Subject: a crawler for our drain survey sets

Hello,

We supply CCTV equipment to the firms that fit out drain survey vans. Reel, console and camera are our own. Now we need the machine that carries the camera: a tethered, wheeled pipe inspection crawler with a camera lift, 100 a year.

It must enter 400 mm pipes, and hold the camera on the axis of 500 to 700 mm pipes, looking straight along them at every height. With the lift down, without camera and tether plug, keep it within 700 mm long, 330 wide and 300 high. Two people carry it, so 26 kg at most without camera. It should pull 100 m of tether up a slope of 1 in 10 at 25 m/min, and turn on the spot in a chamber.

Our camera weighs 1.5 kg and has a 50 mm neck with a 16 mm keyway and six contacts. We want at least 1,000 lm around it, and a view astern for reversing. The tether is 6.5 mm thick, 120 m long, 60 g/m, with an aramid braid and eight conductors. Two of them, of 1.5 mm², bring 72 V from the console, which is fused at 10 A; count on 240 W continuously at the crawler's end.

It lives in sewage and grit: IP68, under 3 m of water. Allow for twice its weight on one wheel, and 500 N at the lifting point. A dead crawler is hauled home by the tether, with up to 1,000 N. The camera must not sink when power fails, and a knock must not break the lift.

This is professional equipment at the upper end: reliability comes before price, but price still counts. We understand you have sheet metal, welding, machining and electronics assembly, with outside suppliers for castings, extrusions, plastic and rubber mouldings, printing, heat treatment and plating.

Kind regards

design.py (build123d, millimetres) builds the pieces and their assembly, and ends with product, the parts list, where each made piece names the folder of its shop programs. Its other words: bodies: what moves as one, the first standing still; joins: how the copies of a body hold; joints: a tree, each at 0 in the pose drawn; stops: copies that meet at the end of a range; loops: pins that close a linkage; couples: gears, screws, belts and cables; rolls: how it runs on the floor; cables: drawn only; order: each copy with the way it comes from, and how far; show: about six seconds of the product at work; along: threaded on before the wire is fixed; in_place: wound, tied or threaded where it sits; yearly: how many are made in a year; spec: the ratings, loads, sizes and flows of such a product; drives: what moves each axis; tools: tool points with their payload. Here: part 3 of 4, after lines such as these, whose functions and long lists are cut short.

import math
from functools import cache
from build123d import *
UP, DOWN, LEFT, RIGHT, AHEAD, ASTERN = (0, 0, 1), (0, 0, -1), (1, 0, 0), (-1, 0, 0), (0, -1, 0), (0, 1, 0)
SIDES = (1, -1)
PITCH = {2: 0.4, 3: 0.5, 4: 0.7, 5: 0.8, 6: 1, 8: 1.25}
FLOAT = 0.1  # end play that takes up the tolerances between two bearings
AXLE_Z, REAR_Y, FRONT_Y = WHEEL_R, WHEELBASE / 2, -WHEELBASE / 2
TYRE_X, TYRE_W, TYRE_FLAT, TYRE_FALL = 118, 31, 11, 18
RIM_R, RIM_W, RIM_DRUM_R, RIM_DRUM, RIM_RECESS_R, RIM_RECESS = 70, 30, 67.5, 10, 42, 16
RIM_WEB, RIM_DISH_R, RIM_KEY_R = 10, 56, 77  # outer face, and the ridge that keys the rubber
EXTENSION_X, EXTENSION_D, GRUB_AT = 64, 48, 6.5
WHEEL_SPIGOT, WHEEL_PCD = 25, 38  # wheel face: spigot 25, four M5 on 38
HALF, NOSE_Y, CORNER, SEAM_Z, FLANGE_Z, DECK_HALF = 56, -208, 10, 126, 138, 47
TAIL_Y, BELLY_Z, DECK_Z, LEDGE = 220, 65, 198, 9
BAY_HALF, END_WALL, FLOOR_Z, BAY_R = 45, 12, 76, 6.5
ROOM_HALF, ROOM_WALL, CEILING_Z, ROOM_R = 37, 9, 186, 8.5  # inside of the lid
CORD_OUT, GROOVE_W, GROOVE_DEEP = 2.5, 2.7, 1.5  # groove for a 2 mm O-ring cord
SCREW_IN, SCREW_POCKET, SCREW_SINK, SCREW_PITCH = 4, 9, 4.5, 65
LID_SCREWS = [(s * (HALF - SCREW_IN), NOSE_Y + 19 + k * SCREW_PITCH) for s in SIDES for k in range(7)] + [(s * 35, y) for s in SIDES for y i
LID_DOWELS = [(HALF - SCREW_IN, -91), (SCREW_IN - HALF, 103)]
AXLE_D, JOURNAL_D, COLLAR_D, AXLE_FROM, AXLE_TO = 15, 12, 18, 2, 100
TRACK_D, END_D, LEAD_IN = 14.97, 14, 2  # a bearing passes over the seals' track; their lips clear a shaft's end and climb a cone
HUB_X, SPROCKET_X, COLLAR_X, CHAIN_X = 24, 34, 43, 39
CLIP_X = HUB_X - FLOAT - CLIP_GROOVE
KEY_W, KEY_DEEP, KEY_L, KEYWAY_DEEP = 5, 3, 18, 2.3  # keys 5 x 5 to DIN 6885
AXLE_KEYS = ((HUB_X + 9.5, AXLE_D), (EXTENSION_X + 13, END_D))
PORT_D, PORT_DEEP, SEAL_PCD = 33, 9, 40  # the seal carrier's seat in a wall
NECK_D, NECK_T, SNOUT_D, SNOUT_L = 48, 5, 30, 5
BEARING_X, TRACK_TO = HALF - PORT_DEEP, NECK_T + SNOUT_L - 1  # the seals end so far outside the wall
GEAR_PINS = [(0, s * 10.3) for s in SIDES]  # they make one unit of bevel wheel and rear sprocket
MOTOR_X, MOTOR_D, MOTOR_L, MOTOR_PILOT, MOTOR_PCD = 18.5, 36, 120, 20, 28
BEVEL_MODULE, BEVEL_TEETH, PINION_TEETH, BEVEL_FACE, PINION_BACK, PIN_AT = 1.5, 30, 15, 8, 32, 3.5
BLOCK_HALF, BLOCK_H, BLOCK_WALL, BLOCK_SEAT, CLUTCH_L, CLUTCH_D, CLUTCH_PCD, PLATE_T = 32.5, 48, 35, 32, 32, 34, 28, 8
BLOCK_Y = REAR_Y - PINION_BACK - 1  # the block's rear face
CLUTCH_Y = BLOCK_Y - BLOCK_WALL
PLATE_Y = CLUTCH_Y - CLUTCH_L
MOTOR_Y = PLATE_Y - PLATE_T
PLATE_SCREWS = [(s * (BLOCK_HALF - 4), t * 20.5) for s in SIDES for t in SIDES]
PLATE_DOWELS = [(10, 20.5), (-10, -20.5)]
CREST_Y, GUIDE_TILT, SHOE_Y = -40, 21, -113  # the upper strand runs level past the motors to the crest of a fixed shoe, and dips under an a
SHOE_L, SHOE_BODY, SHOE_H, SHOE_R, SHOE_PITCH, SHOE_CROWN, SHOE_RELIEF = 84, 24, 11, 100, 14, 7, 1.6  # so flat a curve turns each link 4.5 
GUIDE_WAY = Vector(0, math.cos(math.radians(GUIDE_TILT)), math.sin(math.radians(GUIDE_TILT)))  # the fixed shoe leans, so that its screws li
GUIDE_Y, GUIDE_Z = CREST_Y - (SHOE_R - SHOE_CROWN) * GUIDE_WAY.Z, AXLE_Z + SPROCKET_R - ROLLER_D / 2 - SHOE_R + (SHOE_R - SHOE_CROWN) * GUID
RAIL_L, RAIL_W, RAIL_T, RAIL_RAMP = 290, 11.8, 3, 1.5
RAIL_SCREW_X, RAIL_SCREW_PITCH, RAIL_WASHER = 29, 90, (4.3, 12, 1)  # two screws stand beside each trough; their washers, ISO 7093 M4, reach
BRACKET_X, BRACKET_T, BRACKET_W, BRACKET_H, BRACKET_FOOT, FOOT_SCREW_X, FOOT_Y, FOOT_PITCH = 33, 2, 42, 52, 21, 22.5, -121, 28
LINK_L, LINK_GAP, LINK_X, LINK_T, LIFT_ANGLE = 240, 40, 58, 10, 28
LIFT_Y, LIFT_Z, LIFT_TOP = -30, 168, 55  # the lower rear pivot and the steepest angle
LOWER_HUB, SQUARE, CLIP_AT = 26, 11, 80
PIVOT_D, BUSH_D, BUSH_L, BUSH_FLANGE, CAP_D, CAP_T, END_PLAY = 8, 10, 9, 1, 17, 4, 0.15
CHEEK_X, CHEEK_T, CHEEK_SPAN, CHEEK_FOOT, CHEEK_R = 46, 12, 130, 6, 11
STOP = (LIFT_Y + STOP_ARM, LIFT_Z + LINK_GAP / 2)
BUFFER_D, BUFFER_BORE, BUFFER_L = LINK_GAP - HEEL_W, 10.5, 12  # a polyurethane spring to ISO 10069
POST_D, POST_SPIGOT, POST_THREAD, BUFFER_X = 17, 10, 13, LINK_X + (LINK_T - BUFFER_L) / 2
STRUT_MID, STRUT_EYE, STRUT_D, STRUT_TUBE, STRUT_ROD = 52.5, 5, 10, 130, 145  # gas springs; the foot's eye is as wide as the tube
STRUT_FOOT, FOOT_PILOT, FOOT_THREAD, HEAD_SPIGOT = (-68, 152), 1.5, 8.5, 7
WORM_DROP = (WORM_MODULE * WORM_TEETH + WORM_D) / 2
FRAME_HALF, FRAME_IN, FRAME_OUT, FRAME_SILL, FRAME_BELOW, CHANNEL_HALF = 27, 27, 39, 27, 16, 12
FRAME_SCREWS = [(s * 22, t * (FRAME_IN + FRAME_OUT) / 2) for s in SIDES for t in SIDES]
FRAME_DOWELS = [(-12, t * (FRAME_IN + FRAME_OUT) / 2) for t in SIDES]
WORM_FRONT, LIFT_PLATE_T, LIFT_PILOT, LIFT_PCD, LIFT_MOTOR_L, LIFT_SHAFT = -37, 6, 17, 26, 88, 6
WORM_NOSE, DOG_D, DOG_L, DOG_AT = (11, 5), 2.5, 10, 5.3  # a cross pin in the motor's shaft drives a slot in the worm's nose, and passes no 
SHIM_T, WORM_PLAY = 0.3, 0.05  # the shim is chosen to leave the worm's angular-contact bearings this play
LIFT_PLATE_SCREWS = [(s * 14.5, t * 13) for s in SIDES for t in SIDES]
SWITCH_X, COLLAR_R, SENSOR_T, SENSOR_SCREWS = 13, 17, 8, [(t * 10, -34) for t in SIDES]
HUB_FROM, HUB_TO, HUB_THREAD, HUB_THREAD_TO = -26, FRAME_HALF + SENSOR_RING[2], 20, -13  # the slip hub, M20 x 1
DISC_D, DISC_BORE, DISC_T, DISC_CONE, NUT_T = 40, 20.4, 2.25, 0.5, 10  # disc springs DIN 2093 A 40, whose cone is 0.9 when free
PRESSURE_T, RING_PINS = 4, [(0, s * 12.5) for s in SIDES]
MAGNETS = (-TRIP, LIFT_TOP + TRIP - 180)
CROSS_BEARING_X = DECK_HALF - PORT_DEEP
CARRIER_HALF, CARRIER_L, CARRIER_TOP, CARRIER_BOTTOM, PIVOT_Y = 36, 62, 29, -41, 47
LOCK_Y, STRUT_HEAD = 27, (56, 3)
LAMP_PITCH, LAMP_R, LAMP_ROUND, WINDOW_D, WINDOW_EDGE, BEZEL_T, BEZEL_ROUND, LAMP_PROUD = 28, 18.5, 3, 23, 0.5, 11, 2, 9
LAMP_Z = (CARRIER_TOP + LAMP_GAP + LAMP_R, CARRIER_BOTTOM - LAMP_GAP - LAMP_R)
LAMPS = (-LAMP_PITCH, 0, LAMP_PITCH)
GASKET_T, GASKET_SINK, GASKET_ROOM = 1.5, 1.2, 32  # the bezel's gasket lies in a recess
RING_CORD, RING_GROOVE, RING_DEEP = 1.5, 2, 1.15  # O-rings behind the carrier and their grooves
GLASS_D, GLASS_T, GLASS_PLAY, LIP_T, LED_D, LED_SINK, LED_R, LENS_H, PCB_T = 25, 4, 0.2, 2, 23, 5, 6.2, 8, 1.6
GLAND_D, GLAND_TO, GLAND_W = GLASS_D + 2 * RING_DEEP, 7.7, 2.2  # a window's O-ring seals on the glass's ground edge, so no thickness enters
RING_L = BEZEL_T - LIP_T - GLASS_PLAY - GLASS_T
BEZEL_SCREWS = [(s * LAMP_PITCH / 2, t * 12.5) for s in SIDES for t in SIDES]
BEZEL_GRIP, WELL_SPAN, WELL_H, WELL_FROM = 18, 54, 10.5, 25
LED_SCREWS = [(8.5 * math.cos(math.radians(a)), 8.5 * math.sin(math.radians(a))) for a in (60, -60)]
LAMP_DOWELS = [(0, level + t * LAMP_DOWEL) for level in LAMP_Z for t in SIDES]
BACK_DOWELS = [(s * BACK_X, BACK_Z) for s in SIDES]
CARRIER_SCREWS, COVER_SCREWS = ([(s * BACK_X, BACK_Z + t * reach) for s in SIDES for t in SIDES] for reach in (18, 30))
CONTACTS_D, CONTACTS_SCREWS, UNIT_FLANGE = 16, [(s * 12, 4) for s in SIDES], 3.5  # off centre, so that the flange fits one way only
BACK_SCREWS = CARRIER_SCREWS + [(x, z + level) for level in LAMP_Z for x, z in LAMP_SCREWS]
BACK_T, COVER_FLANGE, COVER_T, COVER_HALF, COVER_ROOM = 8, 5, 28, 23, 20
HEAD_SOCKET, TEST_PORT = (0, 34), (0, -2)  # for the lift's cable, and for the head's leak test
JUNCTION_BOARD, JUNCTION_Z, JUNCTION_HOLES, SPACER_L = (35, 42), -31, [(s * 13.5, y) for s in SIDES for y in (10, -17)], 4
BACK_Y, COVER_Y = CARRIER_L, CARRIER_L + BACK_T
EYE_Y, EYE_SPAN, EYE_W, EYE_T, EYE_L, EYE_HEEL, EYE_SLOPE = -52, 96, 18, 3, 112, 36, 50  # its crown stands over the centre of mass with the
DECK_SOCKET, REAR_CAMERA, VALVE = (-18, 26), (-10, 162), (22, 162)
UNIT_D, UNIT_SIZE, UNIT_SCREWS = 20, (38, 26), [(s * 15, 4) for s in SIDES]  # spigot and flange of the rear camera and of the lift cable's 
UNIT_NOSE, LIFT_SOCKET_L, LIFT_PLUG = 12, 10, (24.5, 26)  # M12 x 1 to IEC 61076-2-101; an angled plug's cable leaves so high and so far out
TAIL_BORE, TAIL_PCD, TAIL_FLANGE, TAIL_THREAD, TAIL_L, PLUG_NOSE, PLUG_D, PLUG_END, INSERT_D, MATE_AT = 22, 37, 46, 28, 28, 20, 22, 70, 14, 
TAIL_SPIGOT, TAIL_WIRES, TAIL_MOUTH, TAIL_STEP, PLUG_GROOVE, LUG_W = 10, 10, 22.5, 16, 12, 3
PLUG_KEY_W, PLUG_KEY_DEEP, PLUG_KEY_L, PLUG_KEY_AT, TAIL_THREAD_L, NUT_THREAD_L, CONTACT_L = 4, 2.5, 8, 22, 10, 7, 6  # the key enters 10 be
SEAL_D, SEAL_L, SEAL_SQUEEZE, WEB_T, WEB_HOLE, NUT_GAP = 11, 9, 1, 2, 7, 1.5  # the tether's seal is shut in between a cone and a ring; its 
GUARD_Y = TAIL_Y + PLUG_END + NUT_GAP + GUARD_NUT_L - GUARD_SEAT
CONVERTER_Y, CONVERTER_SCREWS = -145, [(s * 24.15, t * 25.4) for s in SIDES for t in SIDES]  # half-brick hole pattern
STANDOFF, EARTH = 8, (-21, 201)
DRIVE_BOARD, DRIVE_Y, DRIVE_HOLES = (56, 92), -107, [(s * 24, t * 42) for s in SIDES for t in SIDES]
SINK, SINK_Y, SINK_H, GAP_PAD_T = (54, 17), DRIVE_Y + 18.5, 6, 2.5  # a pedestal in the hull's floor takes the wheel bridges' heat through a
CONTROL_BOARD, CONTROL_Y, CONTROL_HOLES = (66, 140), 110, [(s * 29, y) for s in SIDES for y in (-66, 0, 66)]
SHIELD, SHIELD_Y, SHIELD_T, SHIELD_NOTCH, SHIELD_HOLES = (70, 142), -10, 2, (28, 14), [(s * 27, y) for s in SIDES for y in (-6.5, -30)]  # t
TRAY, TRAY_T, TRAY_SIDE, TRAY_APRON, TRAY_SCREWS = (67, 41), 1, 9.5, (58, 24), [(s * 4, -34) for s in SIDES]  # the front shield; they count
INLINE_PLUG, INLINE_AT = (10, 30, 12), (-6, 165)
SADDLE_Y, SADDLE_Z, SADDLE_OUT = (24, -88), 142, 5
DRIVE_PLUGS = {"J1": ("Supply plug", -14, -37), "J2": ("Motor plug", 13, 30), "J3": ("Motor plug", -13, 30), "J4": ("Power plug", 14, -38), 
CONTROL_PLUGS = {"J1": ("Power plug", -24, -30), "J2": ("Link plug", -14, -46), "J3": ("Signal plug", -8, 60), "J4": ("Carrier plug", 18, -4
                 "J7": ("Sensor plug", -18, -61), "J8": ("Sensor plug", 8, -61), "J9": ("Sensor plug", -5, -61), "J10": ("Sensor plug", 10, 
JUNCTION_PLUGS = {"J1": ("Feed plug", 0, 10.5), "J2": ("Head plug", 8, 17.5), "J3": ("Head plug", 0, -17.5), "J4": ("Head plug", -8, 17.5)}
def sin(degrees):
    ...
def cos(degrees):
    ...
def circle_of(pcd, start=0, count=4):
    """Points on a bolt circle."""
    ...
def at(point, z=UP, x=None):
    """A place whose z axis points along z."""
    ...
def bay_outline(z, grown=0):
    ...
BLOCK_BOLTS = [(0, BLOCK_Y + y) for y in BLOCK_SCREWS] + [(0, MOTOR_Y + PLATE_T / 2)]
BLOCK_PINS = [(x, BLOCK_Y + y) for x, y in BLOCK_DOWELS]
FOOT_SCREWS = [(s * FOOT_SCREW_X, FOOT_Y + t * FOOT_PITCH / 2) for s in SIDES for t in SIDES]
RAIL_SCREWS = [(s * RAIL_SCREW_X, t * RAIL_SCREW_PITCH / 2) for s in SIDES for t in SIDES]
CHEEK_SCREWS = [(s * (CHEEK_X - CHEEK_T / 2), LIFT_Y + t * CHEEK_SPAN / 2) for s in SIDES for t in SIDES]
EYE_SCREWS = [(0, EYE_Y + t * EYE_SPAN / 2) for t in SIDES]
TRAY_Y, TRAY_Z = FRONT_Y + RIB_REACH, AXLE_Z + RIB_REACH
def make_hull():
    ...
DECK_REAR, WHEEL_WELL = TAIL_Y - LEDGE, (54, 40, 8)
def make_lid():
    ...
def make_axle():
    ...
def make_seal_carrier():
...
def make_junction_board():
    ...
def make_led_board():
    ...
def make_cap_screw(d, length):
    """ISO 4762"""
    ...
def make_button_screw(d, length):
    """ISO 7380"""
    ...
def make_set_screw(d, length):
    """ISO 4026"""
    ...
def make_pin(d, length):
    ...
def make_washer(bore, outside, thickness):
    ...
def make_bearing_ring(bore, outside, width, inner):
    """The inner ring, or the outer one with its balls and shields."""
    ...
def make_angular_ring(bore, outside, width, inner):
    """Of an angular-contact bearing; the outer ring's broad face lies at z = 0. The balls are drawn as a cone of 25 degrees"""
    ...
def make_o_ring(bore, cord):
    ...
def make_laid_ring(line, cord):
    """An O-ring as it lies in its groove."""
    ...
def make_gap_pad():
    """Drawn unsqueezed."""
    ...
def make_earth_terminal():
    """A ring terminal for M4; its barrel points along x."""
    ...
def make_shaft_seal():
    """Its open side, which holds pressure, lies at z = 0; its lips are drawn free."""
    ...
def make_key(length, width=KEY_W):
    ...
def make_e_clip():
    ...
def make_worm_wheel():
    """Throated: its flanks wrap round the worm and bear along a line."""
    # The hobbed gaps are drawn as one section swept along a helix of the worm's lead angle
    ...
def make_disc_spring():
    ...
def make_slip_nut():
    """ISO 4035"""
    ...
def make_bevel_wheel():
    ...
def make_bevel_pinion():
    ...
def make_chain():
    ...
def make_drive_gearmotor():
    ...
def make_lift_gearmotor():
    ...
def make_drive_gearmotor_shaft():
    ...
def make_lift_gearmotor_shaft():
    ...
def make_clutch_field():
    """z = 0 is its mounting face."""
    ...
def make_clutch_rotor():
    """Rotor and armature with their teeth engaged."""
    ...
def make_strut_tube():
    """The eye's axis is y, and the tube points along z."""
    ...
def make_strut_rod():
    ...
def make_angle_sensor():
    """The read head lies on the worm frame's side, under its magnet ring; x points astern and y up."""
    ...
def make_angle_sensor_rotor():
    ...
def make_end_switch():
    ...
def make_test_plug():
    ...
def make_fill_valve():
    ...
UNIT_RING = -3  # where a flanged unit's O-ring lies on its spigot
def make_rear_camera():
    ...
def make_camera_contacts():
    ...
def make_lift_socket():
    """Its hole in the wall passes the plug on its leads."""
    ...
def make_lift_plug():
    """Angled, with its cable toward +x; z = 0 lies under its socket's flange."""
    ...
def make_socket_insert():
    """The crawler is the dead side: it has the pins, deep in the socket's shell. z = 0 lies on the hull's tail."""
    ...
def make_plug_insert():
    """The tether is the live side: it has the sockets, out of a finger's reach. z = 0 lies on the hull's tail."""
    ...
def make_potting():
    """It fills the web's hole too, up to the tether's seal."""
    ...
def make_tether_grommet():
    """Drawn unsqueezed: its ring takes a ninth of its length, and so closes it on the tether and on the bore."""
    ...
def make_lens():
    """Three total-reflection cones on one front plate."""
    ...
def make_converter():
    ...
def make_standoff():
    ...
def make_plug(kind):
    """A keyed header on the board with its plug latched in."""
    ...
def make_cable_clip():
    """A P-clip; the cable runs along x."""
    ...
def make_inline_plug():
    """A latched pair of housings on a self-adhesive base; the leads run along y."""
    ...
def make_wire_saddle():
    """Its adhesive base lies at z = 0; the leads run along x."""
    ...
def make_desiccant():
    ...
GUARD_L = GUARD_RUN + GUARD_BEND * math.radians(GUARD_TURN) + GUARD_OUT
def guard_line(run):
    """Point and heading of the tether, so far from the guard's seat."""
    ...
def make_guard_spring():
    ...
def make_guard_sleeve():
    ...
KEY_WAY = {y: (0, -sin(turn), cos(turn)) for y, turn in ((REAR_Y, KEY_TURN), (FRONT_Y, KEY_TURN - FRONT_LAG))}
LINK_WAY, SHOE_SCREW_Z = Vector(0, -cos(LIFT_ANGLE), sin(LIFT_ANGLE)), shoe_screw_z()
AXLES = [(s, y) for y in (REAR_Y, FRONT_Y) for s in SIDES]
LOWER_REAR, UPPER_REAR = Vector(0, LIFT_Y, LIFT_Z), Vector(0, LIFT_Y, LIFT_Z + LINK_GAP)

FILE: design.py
LOWER_FRONT, UPPER_FRONT = LOWER_REAR + LINK_WAY * LINK_L, UPPER_REAR + LINK_WAY * LINK_L
MOUTH = LOWER_FRONT + Vector(0, -PIVOT_Y, LINK_GAP / 2)
STRUT_REAR, STRUT_FRONT = Vector(0, *STRUT_FOOT), MOUTH + Vector(0, *STRUT_HEAD)
STRUT_WAY = (STRUT_FRONT - STRUT_REAR).normalized()
WORM_AXIS = LOWER_REAR + Vector(0, 0, -WORM_DROP)
WORM_SEATS = [at(WORM_AXIS + Vector(0, y, 0), way) for y, way in ((WORM_FRONT, ASTERN), (FRAME_IN + 6, AHEAD))]
PORTS = [at((s * HALF, y, AXLE_Z), (s, 0, 0), UP) for s, y in AXLES] + [at((s * DECK_HALF, LIFT_Y, LIFT_Z), (s, 0, 0), UP) for s in SIDES]
BARS = [at(MOUTH + Vector(0, -LAMP_PROUD, z), AHEAD, way) for z, way in zip(LAMP_Z, (LEFT, RIGHT))]
LIGHTS = [bar * Location((x, 0)) for bar in BARS for x in LAMPS]
DRIVE_PLACE, CONTROL_PLACE = at((0, DRIVE_Y, FLOOR_Z + STANDOFF)), at((0, CONTROL_Y, CEILING_Z - STANDOFF), DOWN, RIGHT)
SHIELD_PLACE = at((0, BLOCK_Y, AXLE_Z + BLOCK_H / 2 + STANDOFF))
SHIELD_Z = SHIELD_PLACE.position.Z + SHIELD_T
REAR_CAMERA_PLACE = at((REAR_CAMERA[0], DECK_REAR, REAR_CAMERA[1]), ASTERN)
JUNCTION_PLACE = at(MOUTH + Vector(0, COVER_Y + SPACER_L, JUNCTION_Z), ASTERN, RIGHT)
LIFT_SOCKETS = [at((*DECK_SOCKET, DECK_Z), UP, AHEAD), at(MOUTH + Vector(HEAD_SOCKET[0], COVER_Y + COVER_T, HEAD_SOCKET[1]), ASTERN)]
TRAY_PLACE, STOP_AT = at((0, TRAY_Y, TRAY_Z)), Vector(0, *STOP)
SHOES = [(s, Vector(0, y, z), way) for y, z, way in ((SHOE_Y, SHOE_SCREW_Z, Vector(ASTERN)), (GUIDE_Y, GUIDE_Z, -GUIDE_WAY)) for s in SIDES]
BOARDS = [(DRIVE_PLACE, DRIVE_PLUGS), (CONTROL_PLACE, CONTROL_PLUGS), (JUNCTION_PLACE, JUNCTION_PLUGS)]
PLUGS = [(kind, place * Location((x, y, PCB_T))) for place, plugs in BOARDS for kind, x, y in plugs.values()]


def on_axle(side, y, x):
    return at((side * x, y, AXLE_Z), (side, 0, 0), KEY_WAY[y])


def on_drive(side, y, x_way=None):
    return at((side * MOTOR_X, y, AXLE_Z), ASTERN, x_way or (side, 0, 0))


def on_cross(x):
    return at(LOWER_REAR + Vector(x, 0, 0), LEFT, LINK_WAY)


def on_worm(y, x_way=LEFT):
    return at(WORM_AXIS + Vector(0, y, 0), ASTERN, x_way)


def on_pivot(point, side, x, inward=False):
    return at(point + Vector(side * x, 0, 0), (-side if inward else side, 0, 0), LINK_WAY)


def on_back(y):
    return at(MOUTH + Vector(0, y, 0), AHEAD)


def on_tail(z):
    return at((0, TAIL_Y + z, AXLE_Z), ASTERN, UP)


def up(z, x=0, y=0):
    return Location((x, y, z))


GUARD_END, GUARD_WAY = guard_line(GUARD_L - 11)
GUARD_SEATED = Vector(0, GUARD_Y, AXLE_Z)
CLIP = at(UPPER_REAR + LINK_WAY * CLIP_AT + Vector(-LINK_X, 0, 0), LEFT, -LINK_WAY)
MOTOR_FACE = -FRAME_OUT - LIFT_PLATE_T
STRUT_L = (STRUT_FRONT - STRUT_REAR).length
NUT_FACE = -HUB_FACE - PRESSURE_T - DISC_CONE - 2 * DISC_T

if __name__ == "__main__":
    axle, seal_carrier, extension, shaft_seal, e_clip = make_axle(), make_seal_carrier(), make_extension(), make_shaft_seal(), make_e_clip()
    rear_sprocket, front_sprocket, chain, bevel_wheel, bevel_pinion = make_rear_sprocket(), make_front_sprocket(), make_chain(), make_bevel_wheel(), make_bevel_pinion()
    bush, pivot_cap, standoff, lens, lens_ring, led_board = make_bush(), make_pivot_cap(), make_standoff(), make_lens(), make_lens_ring(), make_led_board()
    assembly = Compound(children=[
        Location() * make_hull(),  # Hull-1
        Location() * make_lid(),  # Lid-1
        up(SEAM_Z - GROOVE_DEEP / 2) * make_laid_ring(bay_outline(0, CORD_OUT), 2),  # Lid seal-1
        *[up(FLANGE_Z - SCREW_SINK, x, y) * make_cap_screw(4, 16) for x, y in LID_SCREWS],  # Lid screw
        *[up(SEAM_Z - 5.5, x, y) * make_pin(4, 10) for x, y in LID_DOWELS],  # Dowel
        *[up(FLOOR_Z - 5.5, x, y) * make_pin(4, 10) for x, y in BLOCK_PINS],  # Dowel
        *[up(CEILING_Z - 4.5, x, LIFT_Y + y) * make_pin(4, 10) for x, y in FRAME_DOWELS],  # Dowel
        *[on_axle(s, y, 0) * axle for s, y in AXLES],  # Axle
        *[on_axle(s, y, x) * up(0, d / 2 - KEY_DEEP) * make_key(KEY_L) for x, d in AXLE_KEYS for s, y in AXLES],  # Axle key
        *[at((s * (CLIP_X + 0.05), y, AXLE_Z), (s, 0, 0), DOWN) * e_clip for s, y in AXLES],  # E-clip
        *[on_axle(s, y, AXLE_FROM) * make_bearing_ring(12, 24, 6, True) for s, y in AXLES],  # Bearing 6901 inner
        *[place * make_angular_ring(12, 24, 6, True) for place in WORM_SEATS],  # Bearing 7901 inner
        *[on_axle(s, y, AXLE_FROM) * make_bearing_ring(12, 24, 6, False) for s, y in AXLES],  # Bearing 6901 outer
        *[place * make_angular_ring(12, 24, 6, False) for place in WORM_SEATS],  # Bearing 7901 outer
        *[place * seal_carrier for place in PORTS],  # Seal carrier
        *[place * up(-PORT_DEEP) * make_bearing_ring(15, 28, 7, True) for place in PORTS],  # Bearing 6902 inner
        *[place * up(-PORT_DEEP) * make_bearing_ring(15, 28, 7, False) for place in PORTS],  # Bearing 6902 outer
        *[place * at((0, 0, TRACK_TO), DOWN) * shaft_seal for place in PORTS],  # Shaft seal
        *[place * up(TRACK_TO - 10) * shaft_seal for place in PORTS],  # Shaft seal
        *[place * up(-3) * make_o_ring(30.3, 1.5) for place in PORTS],  # Carrier O-ring
        *[place * up(NECK_T - 3.2, x, y) * make_cap_screw(3, 8) for place in PORTS for x, y in circle_of(SEAL_PCD)],  # Carrier screw
        *[on_axle(s, y, EXTENSION_X) * extension for s, y in AXLES],  # Extension
        *[on_axle(s, y, EXTENSION_X + GRUB_AT) * at((END_D / 2 - KEY_DEEP + KEY_W + 12, 0, 0), LEFT) * make_set_screw(4, 12) for s, y in AXLES],  # Extension set screw
        *[on_axle(s, y, AXLE_TO + BOLT_WEB) * make_washer(8.4, 16, 1.6) for s, y in AXLES],  # Wheel washer
        *[on_axle(s, y, AXLE_TO + BOLT_WEB + 1.6) * make_cap_screw(8, 20) for s, y in AXLES],  # Wheel bolt

        *[on_axle(s, y, TYRE_X) * make_rim() for s, y in AXLES],  # Rim
        *[at((s * TYRE_X, y, AXLE_Z), (s, 0, 0), UP) * make_tyre() for s, y in AXLES],  # Tyre
        *[on_axle(s, y, TYRE_X) * up(RIM_RECESS + RIM_WEB, u, v) * make_cap_screw(5, 20) for s, y in AXLES for u, v in circle_of(WHEEL_PCD, 45)],  # Rim screw
        *[on_axle(s, REAR_Y, CHAIN_X) * rear_sprocket for s in SIDES],  # Rear sprocket
        *[on_axle(s, REAR_Y, SPROCKET_X - 4) * up(0, u, v) * make_pin(3, 12) for s in SIDES for u, v in GEAR_PINS],  # Gear pin
        *[on_axle(s, FRONT_Y, CHAIN_X) * front_sprocket for s in SIDES],  # Front sprocket
        *[at((s * CHAIN_X, REAR_Y, AXLE_Z), LEFT) * chain for s in SIDES],  # Chain
        *[at((s * CHAIN_X, 0, FLOOR_Z - RAIL_T), UP, ASTERN) * make_chain_rail() for s in SIDES],  # Chain rail
        *[up(FLOOR_Z, x, y) * make_washer(*RAIL_WASHER) for x, y in RAIL_SCREWS],  # Rail washer
        *[up(FLOOR_Z + RAIL_WASHER[2], x, y) * make_button_screw(4, 6) for x, y in RAIL_SCREWS],  # Rail screw
        at((BRACKET_X, DRIVE_Y, FLOOR_Z)) * make_tensioner_bracket(),  # Tensioner bracket-1
        at((-BRACKET_X, DRIVE_Y, FLOOR_Z), UP, RIGHT) * make_right_tensioner_bracket(),  # Right tensioner bracket-1
        *[at(middle + Vector(s * BRACKET_X, 0, 0), (s, 0, 0), way * s) * make_chain_shoe() for s, middle, way in SHOES],  # Chain shoe
        *[at(middle + way * t * SHOE_PITCH / 2 + Vector(s * (BRACKET_X - BRACKET_T), 0, 0), (-s, 0, 0)) * make_button_screw(4, 8) for s, middle, way in SHOES for t in SIDES],  # Shoe screw
        *[up(FLOOR_Z + BRACKET_T, x, y) * make_button_screw(4, 8) for x, y in FOOT_SCREWS],  # Bracket screw
        TRAY_PLACE * make_front_shield(),  # Front shield-1
        *[TRAY_PLACE * up(TRAY_T, x, y) * make_button_screw(3, 6) for x, y in TRAY_SCREWS],  # Front shield screw
        *[at((s * MOTOR_X, REAR_Y, AXLE_Z), (-s, 0, 0), KEY_WAY[REAR_Y]) * bevel_wheel for s in SIDES],  # Bevel wheel
        *[on_drive(s, REAR_Y) * bevel_pinion for s in SIDES],  # Bevel pinion
        *[on_drive(s, BLOCK_Y) * make_pinion_shaft() for s in SIDES],  # Pinion shaft
        *[at((s * (MOTOR_X - 8), BLOCK_Y + 1 + PIN_AT, AXLE_Z), (s, 0, 0)) * make_pin(3, 16) for s in SIDES],  # Pinion pin
        *[on_drive(s, BLOCK_Y - BLOCK_SEAT) * make_bearing_ring(8, 22, 7, True) for s in SIDES],  # Bearing 608 inner
        *[on_drive(s, BLOCK_Y - BLOCK_SEAT) * make_bearing_ring(8, 22, 7, False) for s in SIDES],  # Bearing 608 outer
        *[on_drive(s, BLOCK_Y - 6) * make_bearing_ring(10, 22, 6, True) for s in SIDES],  # Bearing 6900 inner
        *[on_drive(s, BLOCK_Y - 6) * make_bearing_ring(10, 22, 6, False) for s in SIDES],  # Bearing 6900 outer
        up(AXLE_Z, 0, BLOCK_Y) * make_drive_block(),  # Drive block-1
        *[on_drive(s, CLUTCH_Y, UP) * make_clutch_field() for s in SIDES],  # Clutch field
        *[on_drive(s, CLUTCH_Y) * make_clutch_rotor() for s in SIDES],  # Clutch rotor
        *[on_drive(s, BLOCK_Y, UP) * up(0, t * CLUTCH_PCD / 2) * make_washer(3.2, 9, 0.8) for s in SIDES for t in SIDES],  # Clutch washer
        *[on_drive(s, BLOCK_Y, UP) * up(0.8, t * CLUTCH_PCD / 2) * make_cap_screw(3, 40) for s in SIDES for t in SIDES],  # Clutch screw
        at((0, MOTOR_Y, AXLE_Z), ASTERN) * make_motor_plate(),  # Motor plate-1
        *[at((x, MOTOR_Y, AXLE_Z + z), AHEAD) * make_cap_screw(3, 16) for x, z in PLATE_SCREWS],  # Plate screw
        *[at((x, PLATE_Y - 5, AXLE_Z + z), ASTERN) * make_pin(3, 10) for x, z in PLATE_DOWELS],  # Plate dowel
        *[on_drive(s, MOTOR_Y) * make_drive_gearmotor() for s in SIDES],  # Drive gearmotor
        *[on_drive(s, MOTOR_Y) * make_drive_gearmotor_shaft() for s in SIDES],  # Drive gearmotor shaft
        *[on_drive(s, PLATE_Y - 3.5) * up(0, u, v) * make_cap_screw(3, 10) for s in SIDES for u, v in circle_of(MOTOR_PCD, 45)],  # Motor screw
        *[up(AXLE_Z + BLOCK_H / 2, x, y) * make_washer(4.3, 9, 0.8) for x, y in BLOCK_BOLTS],  # Block washer
        *[up(AXLE_Z + BLOCK_H / 2 + 0.8, x, y) * make_cap_screw(4, 55) for x, y in BLOCK_BOLTS],  # Block screw
        Location(LOWER_REAR) * make_worm_frame(),  # Worm frame-1
        *[at((x, LIFT_Y + y, CEILING_Z - FRAME_GRIP), DOWN) * make_cap_screw(4, 40) for x, y in FRAME_SCREWS],  # Frame screw
        on_worm(0, UP) * make_worm(),  # Worm-1
        on_worm(MOTOR_FACE + DOG_AT, UP) * at((-DOG_L / 2, 0, 0), LEFT) * make_pin(DOG_D, DOG_L),  # Worm pin-1
        on_worm(WORM_FRONT - SHIM_T) * make_washer(17, 23.9, SHIM_T),  # Worm shim-1
        on_worm(MOTOR_FACE) * make_lift_motor_plate(),  # Lift motor plate-1
        on_worm(MOTOR_FACE) * make_lift_gearmotor(),  # Lift gearmotor-1
        on_worm(MOTOR_FACE, UP) * make_lift_gearmotor_shaft(),  # Lift gearmotor shaft-1
        *[on_worm(-FRAME_OUT - 3.2) * up(0, u, v) * make_cap_screw(3, 8) for u, v in circle_of(LIFT_PCD, 45)],  # Lift motor screw
        *[on_worm(MOTOR_FACE) * at((u, v, 0), DOWN) * make_cap_screw(3, 12) for u, v in LIFT_PLATE_SCREWS],  # Lift plate screw
        on_cross(0) * make_cross_shaft(),  # Cross shaft-1
        on_cross(CROSS_KEY[0]) * up(0, AXLE_D / 2 - KEY_DEEP) * make_key(CROSS_KEY[1]),  # Cross key-1
        on_cross(0) * make_worm_wheel(),  # Worm wheel-1
        on_cross(0) * make_slip_hub(),  # Slip hub-1
        *[on_cross(HUB_SHOULDER + RING_PIN_DEEP - 8) * up(0, u, v) * make_pin(3, 8) for u, v in RING_PINS],  # Ring pin
        on_cross(-HUB_FACE - PRESSURE_T) * make_pressure_ring(),  # Pressure ring-1
        *[on_cross(NUT_FACE + k * DISC_T) * make_disc_spring() for k in (1, 0)],  # Disc spring
        on_cross(NUT_FACE - NUT_T) * make_slip_nut(),  # Slip nut-1
        *[on_cross(SWITCH_X) * at((MAGNET_R * cos(a), MAGNET_R * sin(a), 0), (cos(a), sin(a), 0), UP) * make_pin(6, 3) for a in MAGNETS],  # Magnet
        *[at((SWITCH_X, LIFT_Y + t * FRAME_OUT, LIFT_Z), (0, t, 0)) * make_end_switch() for t in SIDES],  # End switch
        at((FRAME_HALF, LIFT_Y, LIFT_Z), LEFT) * make_angle_sensor(),  # Angle sensor-1
        on_cross(FRAME_HALF) * make_angle_sensor_rotor(),  # Angle sensor rotor-1
        *[at((FRAME_HALF + SENSOR_T - 4, LIFT_Y + y, LIFT_Z + z), LEFT) * make_cap_screw(3, 10) for y, z in SENSOR_SCREWS],  # Sensor screw
        on_cross(2 * FLOAT - CROSS_BEARING_X) * make_shaft_spacer(),  # Shaft spacer-1
        *[on_pivot(LOWER_REAR, s, LINK_X + LINK_T, True) * make_lower_link() for s in SIDES],  # Lower link
        *[at(UPPER_REAR + Vector(x, 0, 0), LEFT, LINK_WAY) * make_upper_link() for x in (LINK_X, -LINK_X - LINK_T)],  # Upper link
        *[at(UPPER_REAR + Vector(s * CHEEK_X, 0, 0), (s, 0, 0), (0, s, 0)) * make_cheek() for s in SIDES],  # Cheek
        *[up(DECK_Z + CHEEK_FOOT, x, y) * make_cap_screw(5, 12) for x, y in CHEEK_SCREWS],  # Cheek screw
        *[on_pivot(point, s, LINK_X) * bush for point in (UPPER_REAR, UPPER_FRONT) for s in SIDES],  # Bush
        *[on_pivot(LOWER_FRONT, s, x, inward) * bush for x, inward in ((HEAD_X, False), (LINK_X + LINK_T, True)) for s in SIDES],  # Bush
        *[on_pivot(UPPER_REAR, s, CHEEK_X) * make_cheek_sleeve() for s in SIDES],  # Cheek sleeve
        *[on_pivot(UPPER_FRONT, s, CARRIER_HALF) * make_upper_sleeve() for s in SIDES],  # Upper sleeve
        *[on_pivot(LOWER_FRONT, s, CARRIER_HALF) * make_lower_sleeve() for s in SIDES],  # Lower sleeve
        *[on_pivot(point, s, LINK_X + LINK_T + END_PLAY) * make_washer(5.3, 15, 1.2) for point in (UPPER_REAR, UPPER_FRONT) for s in SIDES],  # Pivot washer
        *[on_pivot(UPPER_REAR, s, LINK_X + LINK_T + END_PLAY + 1.2) * make_button_screw(5, 35) for s in SIDES],  # Cheek pivot screw
        *[on_pivot(UPPER_FRONT, s, LINK_X + LINK_T + END_PLAY + 1.2) * make_button_screw(5, 45) for s in SIDES],  # Upper pivot screw
        *[on_pivot(point, s, LINK_X + LINK_T + gap) * pivot_cap for point, gap in ((LOWER_REAR, 0), (LOWER_FRONT, BUSH_FLANGE + END_PLAY)) for s in SIDES],  # Pivot cap
        *[on_pivot(LOWER_REAR, s, LINK_X + LINK_T + CAP_T) * make_button_screw(5, 12) for s in SIDES],  # Link screw
        *[on_pivot(LOWER_FRONT, s, LINK_X + LINK_T + BUSH_FLANGE + END_PLAY + CAP_T) * make_button_screw(5, 50) for s in SIDES],  # Lower pivot screw
        *[at(STRUT_REAR + Vector(s * STRUT_MID, 0, 0), tuple(STRUT_WAY), STRUT_WAY.cross(Vector(LEFT))) * make_strut_tube() for s in SIDES],  # Gas spring tube
        *[at(STRUT_FRONT + Vector(s * STRUT_MID, 0, 0), tuple(-STRUT_WAY), STRUT_WAY.cross(Vector(LEFT))) * make_strut_rod() for s in SIDES],  # Gas spring rod
        *[on_pivot(STRUT_REAR, s, DECK_HALF) * make_strut_foot_sleeve() for s in SIDES],  # Strut foot sleeve
        *[on_pivot(STRUT_FRONT, s, CARRIER_HALF) * make_strut_head_sleeve() for s in SIDES],  # Strut head sleeve
        *[on_pivot(STRUT_REAR, s, FOOT_TO) * make_button_screw(4, 18) for s in SIDES],  # Strut foot screw
        *[on_pivot(STRUT_FRONT, s, HEAD_TO) * make_button_screw(4, 30) for s in SIDES],  # Strut head screw
        *[on_pivot(STOP_AT, s, DECK_HALF) * make_stop_post() for s in SIDES],  # Stop post
        *[on_pivot(STOP_AT, s, BUFFER_X) * make_washer(BUFFER_BORE, BUFFER_D, BUFFER_L) for s in SIDES],  # Stop buffer
        *[on_pivot(STOP_AT, s, BUFFER_X + BUFFER_L) * make_washer(6.4, 18, 1.6) for s in SIDES],  # Stop washer
        *[on_pivot(STOP_AT, s, BUFFER_X + BUFFER_L + 1.6) * make_button_screw(6, 35) for s in SIDES],  # Stop screw
        Location(MOUTH) * make_camera_carrier(),  # Camera carrier-1
        *[at(MOUTH + Vector(s * CARRIER_HALF, LOCK_Y, 0), (s, 0, 0)) * make_set_screw(5, 10) for s in SIDES],  # Camera lock screw
        *[bar * make_lamp_housing() for bar in BARS],  # Lamp housing
        *[bar * up((GASKET_SINK - GASKET_T) / 2) * make_bezel_gasket() for bar in BARS],  # Bezel gasket
        *[bar * make_bezel() for bar in BARS],  # Bezel
        *[bar * at((x, y, -BEZEL_GRIP), DOWN) * make_cap_screw(3, 25) for bar in BARS for x, y in BEZEL_SCREWS],  # Bezel screw
        *[light * up(-LED_SINK) * led_board for light in LIGHTS],  # LED board
        *[light * up(PCB_T - LED_SINK, x, y) * make_cap_screw(2, 6) for light in LIGHTS for x, y in LED_SCREWS],  # LED screw
        *[light * up(PCB_T - LED_SINK) * lens for light in LIGHTS],  # Lens
        *[light * lens_ring for light in LIGHTS],  # Lens ring
        *[light * up(RING_L) * make_pin(GLASS_D, GLASS_T) for light in LIGHTS],  # Window
        *[light * up(GLAND_TO - GLAND_W / 2) * make_o_ring(GLASS_D + RING_DEEP - RING_CORD, RING_CORD) for light in LIGHTS],  # Window O-ring
        *[on_back(BACK_Y + RING_DEEP / 2) * up(0, 0, z) * make_laid_ring(well_line(), RING_CORD) for z in LAMP_Z],  # Lamp O-ring
        on_back(COVER_Y + RING_DEEP / 2) * make_laid_ring(cover_line(), RING_CORD),  # Cover O-ring-1
        on_back(BACK_Y) * make_back_plate(),  # Back plate-1
        *[on_back(BACK_Y) * up(-BACK_T - DOWEL_OUT, x, z) * make_pin(4, BACK_T + 2 * DOWEL_OUT) for x, z in BACK_DOWELS],  # Back dowel
        *[on_back(BACK_Y) * up(-DOWEL_OUT, x, z) * make_pin(3, 2 * DOWEL_OUT) for x, z in LAMP_DOWELS],  # Lamp dowel
        on_back(BACK_Y) * make_camera_contacts(),  # Camera contacts-1
        on_back(BACK_Y) * up(UNIT_RING) * make_o_ring(CONTACTS_D - 2.7, 1.5),  # Contacts O-ring-1
        *[on_back(BACK_Y) * up(UNIT_FLANGE, x, z) * make_cap_screw(3, 8) for x, z in CONTACTS_SCREWS],  # Contacts screw
        on_back(COVER_Y) * make_junction_cover(),  # Junction cover-1
        *[on_back(COVER_Y) * at((x, z, 0), DOWN) * make_cap_screw(4, 16) for x, z in BACK_SCREWS],  # Back screw
        *[on_back(COVER_Y + COVER_FLANGE) * at((x, z, 0), DOWN) * make_cap_screw(4, 12) for x, z in COVER_SCREWS],  # Cover screw
        on_back(COVER_Y + COVER_T) * at((*TEST_PORT, 0), DOWN) * make_test_plug(),  # Test plug-1
        JUNCTION_PLACE * make_junction_board(),  # Junction board-1
        *[JUNCTION_PLACE * up(-SPACER_L, x, y) * make_washer(3.2, 6, SPACER_L) for x, y in JUNCTION_HOLES],  # Board spacer
        *[JUNCTION_PLACE * up(PCB_T, x, y) * make_cap_screw(3, 10) for x, y in JUNCTION_HOLES],  # Junction screw
        *[place * make_lift_socket() for place in LIFT_SOCKETS],  # Lift socket
        *[place * up(UNIT_RING) * make_o_ring(UNIT_D - 2.7, 1.5) for place in LIFT_SOCKETS],  # Lift socket O-ring
        *[place * up(UNIT_FLANGE, x, y) * make_cap_screw(3, 8) for place in LIFT_SOCKETS for x, y in UNIT_SCREWS],  # Lift socket screw
        *[place * make_lift_plug() for place in LIFT_SOCKETS],  # Lift plug
        CLIP * make_cable_clip(),  # Cable clip-1
        CLIP * up(2) * make_button_screw(4, 10),  # Clip screw-1
        at((0, EYE_Y, DECK_Z), UP, ASTERN) * make_lifting_eye(),  # Lifting eye-1
        *[up(DECK_Z + EYE_T, x, y) * make_cap_screw(5, 10) for x, y in EYE_SCREWS],  # Eye screw
        REAR_CAMERA_PLACE * make_rear_camera(),  # Rear camera-1
        REAR_CAMERA_PLACE * up(UNIT_RING) * make_o_ring(UNIT_D - 2.7, 1.5),  # Rear camera O-ring-1
        *[REAR_CAMERA_PLACE * up(UNIT_FLANGE, x, y) * make_cap_screw(3, 8) for x, y in UNIT_SCREWS],  # Rear camera screw
        at((VALVE[0], DECK_REAR, VALVE[1]), ASTERN) * make_fill_valve(),  # Fill valve-1
        at((0, CONVERTER_Y, CEILING_Z), DOWN) * make_converter(),  # Converter-1
        *[at((x, CONVERTER_Y + y, CEILING_Z - 13), DOWN) * make_cap_screw(3, 20) for x, y in CONVERTER_SCREWS],  # Converter screw
        at((-15, -95, CEILING_Z), DOWN) * make_desiccant(),  # Desiccant-1
        DRIVE_PLACE * make_drive_board(),  # Drive board-1
        up((FLOOR_Z + SINK_H + DRIVE_PLACE.position.Z - GAP_PAD_T) / 2, 0, SINK_Y) * make_gap_pad(),  # Gap pad-1
        CONTROL_PLACE * make_control_board(),  # Control board-1
        *[place * up(-STANDOFF, x, y) * standoff for place, holes in ((DRIVE_PLACE, DRIVE_HOLES), (CONTROL_PLACE, CONTROL_HOLES), (SHIELD_PLACE, SHIELD_HOLES)) for x, y in holes],  # Standoff
        *[place * up(PCB_T, x, y) * make_cap_screw(3, 6) for place, holes in ((DRIVE_PLACE, DRIVE_HOLES), (CONTROL_PLACE, CONTROL_HOLES)) for x, y in holes],  # Board screw
        SHIELD_PLACE * make_gear_shield(),  # Gear shield-1
        *[SHIELD_PLACE * up(SHIELD_T, x, y) * make_cap_screw(3, 6) for x, y in SHIELD_HOLES],  # Shield screw
        up(SHIELD_Z, *INLINE_AT) * make_inline_plug(),  # Inline plug-1
        *[at((-ROOM_HALF, y, SADDLE_Z), LEFT) * make_wire_saddle() for y in SADDLE_Y],  # Wire saddle
        *[place * make_plug(kind) for kind, place in PLUGS if kind == "Supply plug"],  # Supply plug
        *[place * make_plug(kind) for kind, place in PLUGS if kind == "Power plug"],  # Power plug
        *[place * make_plug(kind) for kind, place in PLUGS if kind == "Motor plug"],  # Motor plug
        *[place * make_plug(kind) for kind, place in PLUGS if kind == "Carrier plug"],  # Carrier plug
        *[place * make_plug(kind) for kind, place in PLUGS if kind == "Link plug"],  # Link plug
        *[place * make_plug(kind) for kind, place in PLUGS if kind == "Clutch plug"],  # Clutch plug
        *[place * make_plug(kind) for kind, place in PLUGS if kind == "Sensor plug"],  # Sensor plug
        *[place * make_plug(kind) for kind, place in PLUGS if kind == "Signal plug"],  # Signal plug
        *[place * make_plug(kind) for kind, place in PLUGS if kind == "Feed plug"],  # Feed plug
        *[place * make_plug(kind) for kind, place in PLUGS if kind == "Head plug"],  # Head plug
        up(FLOOR_Z, *EARTH) * make_washer(4.3, 8, 0.8),  # Earth washer-1
        up(FLOOR_Z + 0.8, *EARTH) * make_earth_terminal(),  # Earth terminal-1
        up(FLOOR_Z + 1.6, *EARTH) * make_button_screw(4, 8),  # Earth screw-1
        on_tail(0) * make_tail_socket(),  # Tail socket-1
        *[on_tail(5) * up(0, x, y) * make_cap_screw(4, 12) for x, y in circle_of(TAIL_PCD, 45)],  # Tail screw
        on_tail(-5) * make_o_ring(19.3, 1.5),  # Socket O-ring-1
        on_tail(PLUG_GROOVE + 1) * make_o_ring(17.3, 1.5),  # Plug O-ring-1
        on_tail(0) * make_socket_insert(),  # Socket insert-1
        on_tail(0) * make_plug_insert(),  # Plug insert-1
        on_tail(PLUG_KEY_AT) * up(0, PLUG_KEY_FLOOR) * make_key(PLUG_KEY_L, PLUG_KEY_W),  # Plug key-1
        on_tail(0) * make_plug_body(),  # Plug body-1
        on_tail(0) * make_potting(),  # Potting-1
        on_tail(0) * make_tether_grommet(),  # Tether grommet-1
        on_tail(GLAND_RING_FROM) * make_gland_ring(),  # Gland ring-1
        on_tail(0) * make_plug_nut(),  # Plug nut-1
        on_tail(PLUG_END + NUT_GAP) * make_guard_nut(),  # Guard nut-1
        Location(GUARD_SEATED) * make_guard_spring(),  # Guard spring-1
        at(GUARD_SEATED + GUARD_END, tuple(GUARD_WAY), UP) * make_guard_sleeve(),  # Guard sleeve-1
    ])


def named(piece, *numbers):
    return [f"{piece}-{k}" for k in numbers]


def span(piece, first, last):
    return named(piece, *range(first, last + 1))


def four(piece, k):
    """The four screws of the k-th copy of what they hold."""
    return span(piece, 4 * k - 3, 4 * k)


def put(copies, way=UP, travel=30, **more):
    return {"put": [copies] if isinstance(copies, str) else copies, "from": list(way), "travel": travel, **more}


def moved(copy, *path):
    return {"put": [copy], "path": [list(move) for move in path]}


def group(name, *steps):
    return {"group": name, "steps": list(steps)}


def first(copy):
    return {"put": [copy]}


def bearing(size, k):
    return [f"Bearing {size} outer-{k}", f"Bearing {size} inner-{k}"]


def outward(k, sense=1):
    """Odd copies lie on the left, even ones on the right."""
    return (sense if k % 2 else -sense, 0, 0)


def key_way(k):
    return KEY_WAY[AXLES[k - 1][1]]


def seal_carrier_steps(k):
    inside = outward(k, -1)
    return [group(f"seal carrier {k}", first(f"Seal carrier-{k}"), put(f"Shaft seal-{k}", inside), put(f"Shaft seal-{k + 6}", inside), put(f"Carrier O-ring-{k}", inside)),
            put(f"@seal carrier {k}", outward(k), 70), put(four("Carrier screw", k), outward(k))]


def axle_steps(k):
    """One hand holds the axle's gears, and the other pushes it through them."""
    out = outward(k)
    if k < 3:
        gears = [group(f"rear gears {k}", first(f"Bevel wheel-{k}"), put(f"Rear sprocket-{k}", out), put(named("Gear pin", 2 * k - 1, 2 * k), out)), moved(f"@rear gears {k}", (0, 12, 0), (0, 0, 60))]
    else:
        gears = [put(f"Front sprocket-{k - 2}", UP, 60)]
    return [group(f"axle {k}", first(f"Axle-{k}"), put(bearing(6902, k), out, 60), put(f"Axle key-{k}", key_way(k), 10)), *gears,
            put(f"@axle {k}", out, 70), put(f"E-clip-{k}", UP, 40), *seal_carrier_steps(k), put(f"Axle key-{k + 4}", key_way(k), 10)]


def wheel_steps(k):
    out = outward(k)
    return [put(f"Extension-{k}", out, 50), put(f"Wheel washer-{k}", out), put(f"Wheel bolt-{k}", out, 50), put(f"Extension set screw-{k}", key_way(k)),
            group(f"wheel {k}", first(f"Rim-{k}"), {"put": [f"Tyre-{k}"], "in_place": "poured"}), put(f"@wheel {k}", out), put(four("Rim screw", k), out)]


def tensioner_steps(k, bracket):
    return [group(f"tensioner {k}", first(bracket), put(named("Chain shoe", k, k + 2), outward(k)), put(named("Shoe screw", 2 * k - 1, 2 * k, 2 * k + 3, 2 * k + 4), outward(k, -1))),
            put(f"@tensioner {k}", UP, 60), put(named("Bracket screw", 2 * k - 1, 2 * k))]


def light_bar_steps(k):
    three = lambda piece: span(piece, 3 * k - 2, 3 * k)
    return [group(f"bezel {k}", first(f"Bezel-{k}"), put(three("Window O-ring"), ASTERN), put(three("Window"), ASTERN), put(three("Lens ring"), ASTERN), put(f"Bezel gasket-{k}", ASTERN)),
            group(f"light bar {k}", first(f"Lamp housing-{k}"), put(three("LED board"), AHEAD), put(span("LED screw", 6 * k - 5, 6 * k), AHEAD), put(three("Lens"), AHEAD), put(f"@bezel {k}", AHEAD), put(four("Bezel screw", k), ASTERN, 90))]

def lower_link_steps(k):
    """A gas spring is hung from the carrier, at its free length, before the link shuts it in."""
    out = outward(k)
    return [put(named("Upper sleeve", k) + named("Lower sleeve", k) + named("Strut head sleeve", k), out, 10), put(named("Gas spring tube", k) + named("Gas spring rod", k), out), put(f"Strut head screw-{k}", out, 40),
            group(f"lower link {k}", first(f"Lower link-{k}"), put(f"Bush-{k + 4}", outward(k, -1)), put(f"Bush-{k + 6}", out)),
            put(f"@lower link {k}", out), put(f"Pivot cap-{k + 2}", out), put(f"Lower pivot screw-{k}", out, 60)]


def square_steps(k):
    return [put(f"Pivot cap-{k}", outward(k)), put(f"Link screw-{k}", outward(k))]


def upper_link_steps(k):
    out = outward(k)
    return [put(f"Cheek sleeve-{k}", out, 10), group(f"upper link {k}", first(f"Upper link-{k}"), put(named("Bush", k, k + 2), outward(k, -1))),
            put(f"@upper link {k}", out), put(named("Pivot washer", k, k + 2), out), put(named("Cheek pivot screw", k) + named("Upper pivot screw", k), out, 60)]


def one_by_one(pieces):
    """These pieces go on from outside, on the left and then on the right."""
    return [put(f"{piece}-{k}", outward(k), 40) for k in (1, 2) for piece in pieces]


def lift_socket_steps(k, way):
    return [group(f"lift socket {k}", first(f"Lift socket-{k}"), put(f"Lift socket O-ring-{k}", -Vector(way))), put(f"@lift socket {k}", way), put(named("Lift socket screw", 2 * k - 1, 2 * k), way)]


def made(material, finish, **more):
    return {"material": material, "finish": finish, **more}


def bought(name, finish=None, material=None, grams=None, **more):
    return {"bought": name, **{key: value for key, value in (("finish", finish), ("material", material), ("grams", grams)) if value}, **more}


def thread(male, d, start, end, pitch=None):
    return {"male": male, "d": d, "pitch": pitch or PITCH[d], "from": list(start), "to": list(end)}


def stud(d, length, pitch=None):
    return [thread(True, d, (0, 0, 0), (0, 0, -length), pitch)]


def face_holes(spots, depth):
    return [thread(False, 3, (x, y, 0), (x, y, -depth)) for x, y in spots]


ALUMINIUM, STAINLESS, SHEET = "aluminium 6061-T6", "stainless steel 303", "stainless steel 304"
DARK, BRIGHT, STEEL = "#55575a anodised aluminium", "aluminium", "stainless steel"
MADE = {
    "Hull": made(ALUMINIUM, DARK), "Lid": made(ALUMINIUM, DARK), "Camera carrier": made(ALUMINIUM, DARK), "Junction cover": made(ALUMINIUM, DARK),
    **{name: made(ALUMINIUM, BRIGHT) for name in ("Extension", "Rim", "Drive block", "Motor plate", "Worm frame", "Lift motor plate", "Lamp housing", "Bezel", "Back plate")},
    **{name: made(STAINLESS, STEEL) for name in ("Seal carrier", "Pressure ring", "Shaft spacer", "Cheek sleeve", "Upper sleeve", "Lower sleeve", "Strut foot sleeve", "Strut head sleeve", "Pivot cap", "Stop post")},
    **{name: made(SHEET, STEEL) for name in ("Lower link", "Upper link", "Cheek", "Tensioner bracket", "Right tensioner bracket", "Front shield", "Lifting eye")},
    **{name: made("stainless steel 420", STEEL) for name in ("Axle", "Cross shaft")},  # hardened under the seals
    "Tyre": made("rubber NR", "#3c3c3c rubber"), "Bezel gasket": made("rubber NBR", "black rubber"), "Chain shoe": made("phosphor bronze", "bronze"),
    "Rear sprocket": made("steel C45", "blackened steel"), "Front sprocket": made("steel C45", "blackened steel"), "Pinion shaft": made("alloy steel 42CrMo4", "steel"), "Worm": made("alloy steel 42CrMo4", "steel"),
    "Bush": made("phosphor bronze", "bronze"), **{name: made("acetal (POM)", "white plastic") for name in ("Chain rail", "Lens ring", "Gland ring")}, "Gear shield": made("ABS", "black plastic"),
    "Slip hub": made(STAINLESS, STEEL, threads=[thread(True, HUB_THREAD, (0, 0, HUB_FROM), (0, 0, HUB_THREAD_TO), 1)]),
    "Tail socket": made(STAINLESS, STEEL, threads=[thread(True, TAIL_THREAD, (0, 0, TAIL_L), (0, 0, TAIL_L - TAIL_THREAD_L), 1.5)]),
    "Plug nut": made("brass C360", "nickel", threads=[thread(False, TAIL_THREAD, (0, 0, NUT_FROM), (0, 0, TAIL_L), 1.5)]),
    "Plug body": made(STAINLESS, STEEL, threads=[thread(False, 14, (0, 0, PLUG_END), (0, 0, PLUG_END - PLUG_THREAD), 1.5)]),
    "Guard nut": made("brass C360", "nickel", threads=[thread(True, 14, (0, 0, -GUARD_THREAD), (0, 0, -3), 1.5)]),
    "Drive board": made("FR4", "green"), "Control board": made("FR4", "green"), "Junction board": made("FR4", "green"), "LED board": made("FR4", "white"),
}
SCREWS = {
    "Lid screw": "ISO4762 M4x16", "Carrier screw": "ISO4762 M3x8", "Extension set screw": "ISO4026 M4x12", "Wheel washer": "ISO7089 M8", "Wheel bolt": "ISO4762 M8x20", "Rim screw": "ISO4762 M5x20",
    "Shoe screw": "ISO7380 M4x8", "Bracket screw": "ISO7380 M4x8", "Clutch screw": "ISO4762 M3x40", "Plate screw": "ISO4762 M3x16", "Motor screw": "ISO4762 M3x10", "Block screw": "ISO4762 M4x55", "Block washer": "ISO7089 M4",
    "Frame screw": "ISO4762 M4x40", "Worm pin": "ISO2338 2.5x10", "Lift motor screw": "ISO4762 M3x8", "Lift plate screw": "ISO4762 M3x12", "Sensor screw": "ISO4762 M3x10", "Cheek screw": "ISO4762 M5x12",
    "Cheek pivot screw": "ISO7380 M5x35", "Upper pivot screw": "ISO7380 M5x45", "Lower pivot screw": "ISO7380 M5x50", "Link screw": "ISO7380 M5x12", "Strut foot screw": "ISO7380 M4x18", "Strut head screw": "ISO7380 M4x30",
    "Camera lock screw": "ISO4026 M5x10", "Bezel screw": "ISO4762 M3x25", "LED screw": "ISO4762 M2x6", "Back screw": "ISO4762 M4x16", "Clip screw": "ISO7380 M4x10", "Eye screw": "ISO4762 M5x10",
    "Earth screw": "ISO7380 M4x8", "Converter screw": "ISO4762 M3x20", "Board screw": "ISO4762 M3x6", "Tail screw": "ISO4762 M4x12", "Dowel": "ISO2338 4x10", "Plate dowel": "ISO2338 3x10",
    "Cover screw": "ISO4762 M4x12", "Contacts screw": "ISO4762 M3x8", "Rear camera screw": "ISO4762 M3x8", "Shield screw": "ISO4762 M3x6", "Slip nut": "ISO4035 M20x1",
    "Back dowel": "ISO2338 4x16", "Lamp dowel": "ISO2338 3x8", "Ring pin": "ISO2338 3x8",
    "Stop screw": "ISO7380 M6x35", "Rail screw": "ISO7380 M4x6", "Front shield screw": "ISO7380 M3x6", "Junction screw": "ISO4762 M3x10", "Lift socket screw": "ISO4762 M3x8",
}
DRIVE_MOTOR = "DC gear motor 36 mm, 24 V 70 W, 4500 rpm, 43:1, with encoder"
LIFT_MOTOR = "DC gear motor 32 mm, 24 V 10 W, 4500 rpm, 100:1, cross-drilled shaft"
CLUTCH, STRUT = "electromagnetic tooth clutch 34 mm, 24 V 6 W, 8 N m", "stainless gas spring 3/10, stroke 80, 258 between its eyes, 90 N"
BOUGHT = {
    **{name: bought(size, STEEL) for name, size in SCREWS.items()},
    **{f"Bearing {size} {part}": bought(f"BEARING {size}") for size in (608, 6900, 6901, 6902) for part in ("inner", "outer")},
    **{f"Bearing 7901 {part}": bought("angular-contact ball bearing 7901 A5, 12 x 24 x 6, 25 degrees", "steel", "bearing steel 100Cr6", grams) for part, grams in (("inner", 4), ("outer", 7))},
    "E-clip": bought("DIN6799 12"), "Magnet": bought("MAGNET 6x3"), "Worm shim": bought("shim ring DIN 988 17 x 24 x 0.3", "steel", "spring steel", 0.5),
    "Stop buffer": bought("polyurethane spring ISO 10069, 25 x 10.5 x 12, 80 Shore A", "black rubber", "polyurethane rubber", 6), "Stop washer": bought("large washer ISO 7093 M6", STEEL, SHEET, 2.8),
    "Gap pad": bought("thermal gap pad 52 x 16 x 2.5, 3 W/mK, insulating, self-adhesive on one side", "grey rubber", "silicone", 6), "Board spacer": bought("spacer 3.2 x 6 x 4", "brass", "brass", 0.7),
    # The deck's socket has the live, female contacts and the head's the pins; the cable's two plugs match them, and each pair is drawn alike
    "Lift socket": bought("M12 flange socket, 8-way, 2 A, IP68, with leads", "nickel", "brass", 32, threads=[thread(True, 12, (0, 0, UNIT_NOSE), (0, 0, UNIT_FLANGE), 1)]),
    "Lift plug": bought("angled M12 plug with coupling nut, 8-way, 2 A, IP68, moulded on its cable", "black plastic", "PBT-GF30", 16, threads=[thread(False, 12, (0, 0, UNIT_FLANGE + 1), (0, 0, UNIT_NOSE), 1)]),
    "Test plug": bought("screw plug M5 with sealing ring", "nickel", "brass", 2, threads=stud(5, 6)),
    **{f"{name} O-ring": bought(f"O-ring {bore} x 1.5, NBR", "black rubber", "rubber NBR", round(bore / 140, 1)) for name, bore in (("Carrier", 30), ("Socket", 19), ("Plug", 17), ("Rear camera", 17), ("Lift socket", 17), ("Contacts", 13), ("Window", 24), ("Lamp", 45), ("Cover", 96))},  # drawn stretched, as fitted
    "Earth terminal": bought("ring terminal M4, tinned", "tin", "copper", 0.6), "Earth washer": bought("toothed washer DIN 6797 M4", STEEL, SHEET, 0.2),
    "Lid seal": bought("O-ring cord 2 mm, NBR, spliced", "black rubber", "rubber NBR", 4), "Shaft seal": bought("radial shaft seal 15x24x5, NBR, stainless spring", "black rubber", "rubber NBR", 3),
    "Axle key": bought("parallel key DIN 6885 A 5x5x18", STEEL, SHEET, 3), "Cross key": bought("parallel key DIN 6885 A 5x5x25", STEEL, SHEET, 5), "Plug key": bought("parallel key DIN 6885 A 4x4x8", STEEL, SHEET, 1),
    "Pivot washer": bought("large washer ISO 7093 M5", STEEL, SHEET, 1.5), "Rail washer": bought("large washer ISO 7093 M4", STEEL, SHEET, 0.8), "Clutch washer": bought("large washer ISO 7093 M3", STEEL, SHEET, 0.4),
    "Pinion pin": bought("spring pin ISO 8752 3x16", "blackened steel", "spring steel", 0.6), "Gear pin": bought("spring pin ISO 8752 3x12", "blackened steel", "spring steel", 0.5),
    "Worm wheel": bought("throated worm wheel m1.5 z30 for a one-start worm of 18, CuSn12, bore 30", "bronze", "phosphor bronze", 95),
    "Disc spring": bought("disc spring DIN 2093 A 40, 40 x 20.4 x 2.25, free height 3.15", "blackened steel", "spring steel", 16),
    "Chain": bought("roller chain 05B, 100 links with its connecting link", "blackened steel", "steel C45", 150),
    "Bevel wheel": bought("hardened bevel gear m1.5 z30, bore 15 with keyway and two pin holes", "steel", "case-hardening steel 16MnCr5", 60), "Bevel pinion": bought("hardened bevel gear m1.5 z15, bore 8, opened to 10 in its hub", "steel", "case-hardening steel 16MnCr5", 24),
    "Drive gearmotor": bought(DRIVE_MOTOR, "steel", "steel", 760, threads=face_holes(circle_of(MOTOR_PCD, 45), 7)), "Drive gearmotor shaft": bought(DRIVE_MOTOR, "steel", "steel", 13),
    "Lift gearmotor": bought(LIFT_MOTOR, "steel", "steel", 360, threads=face_holes(circle_of(LIFT_PCD, 45), 7)), "Lift gearmotor shaft": bought(LIFT_MOTOR, "steel", "steel", 8),
    "Clutch field": bought(CLUTCH, "blackened steel", "steel", 70, threads=face_holes(circle_of(CLUTCH_PCD, 0, 2), 6)), "Clutch rotor": bought(CLUTCH, "steel", "steel", 80),
    "Gas spring tube": bought(STRUT, "dark grey paint", SHEET, 35), "Gas spring rod": bought(STRUT, STEEL, SHEET, 11),
    "Angle sensor": bought("off-axis magnetic angle sensor, 5 V", "black plastic", "PBT-GF30", 10), "Angle sensor rotor": bought("diametric magnet ring 32 x 24 x 7, bonded ferrite", "grey plastic", "PBT-GF30", 8),
    "End switch": bought("unipolar Hall proximity sensor M5, 5 V, 10 mT", "nickel", "brass", 5, threads=stud(5, FRAME_OUT - COLLAR_R - 1.5)),
    "Window": bought("toughened glass disc 25 x 4, edge ground to 0.05", "clear", "glass", 4), "Lens": bought("triple LED lens 23 mm, 25 degrees", "white plastic", "acrylic", 2),
    "Camera contacts": bought("six-way flange socket 16 mm, IP68, gold contacts", "nickel", "brass", 30),
    "Socket insert": bought("eight-way pin insert 14 mm, keyed", "black plastic", "PBT-GF30", 4), "Plug insert": bought("eight-way socket insert 14 mm, keyed, finger-safe", "black plastic", "PBT-GF30", 4),
    "Inline plug": bought("Mini-Fit Jr. plug and receptacle, 2-way, 9 A, on an adhesive base", "white plastic", "PA6", 5), "Wire saddle": bought("self-adhesive wire saddle 13 x 5", "white plastic", "PA6", 1),
    "Potting": bought("potting resin, epoxy", "black plastic", "epoxy", 2), "Tether grommet": bought("gland seal 6.5 x 11 x 9, coned, NBR", "black rubber", "rubber NBR", 1),
    "Rear camera": bought("sealed rear-view camera 20 mm with flange and LEDs, 12 V 2 W", STEEL, SHEET, 55),
    "Fill valve": bought("tank valve M8 x 1 with seal and cap", "nickel", "brass", 12, threads=stud(8, 8, 1)),
    "Converter": bought("half-brick DC-DC converter 36-75 V to 24 V 400 W with fuse and screw terminals", "black plastic", "aluminium", 120),
    "Desiccant": bought("self-adhesive silica gel sachet 5 g", "white", "fabric", 5), "Cable clip": bought("P-clip 6.4 mm", "black plastic", "PA6", 1),
    "Standoff": bought("hexagon standoff M3 x 8, male and female", "brass", "brass", 1.5, threads=stud(3, 6) + [thread(False, 3, (0, 0, STANDOFF), (0, 0, STANDOFF - 6))]),
    "Guard spring": bought("cable guard spring 11.2 x 1.8", STEEL, "stainless spring steel 301", 48, flexible=True), "Guard sleeve": bought("moulded cable sleeve 12 x 95", "white plastic", "TPU", 6),
    **{kind: bought(name, finish, "PA6", 2) for kind, name, finish in (
        ("Supply plug", "Mega-Fit header and plug, 2-way, 23 A", "black plastic"),
        ("Power plug", "Micro-Fit 3.0 header and plug, 2-way", "black plastic"), ("Motor plug", "Micro-Fit 3.0 header and plug, 6-way", "black plastic"), ("Carrier plug", "Micro-Fit 3.0 header and plug, 8-way", "black plastic"),
        ("Link plug", "box header and plug, 16-way", "grey plastic"), ("Clutch plug", "JST PH header and plug, 2-way", "white plastic"), ("Sensor plug", "JST PH header and plug, 3-way", "white plastic"), ("Signal plug", "JST PH header and plug, 4-way", "white plastic"),
        ("Head plug", "JST PH header and plug, 6-way", "white plastic"), ("Feed plug", "JST PH header and plug, 8-way", "white plastic"))},
}
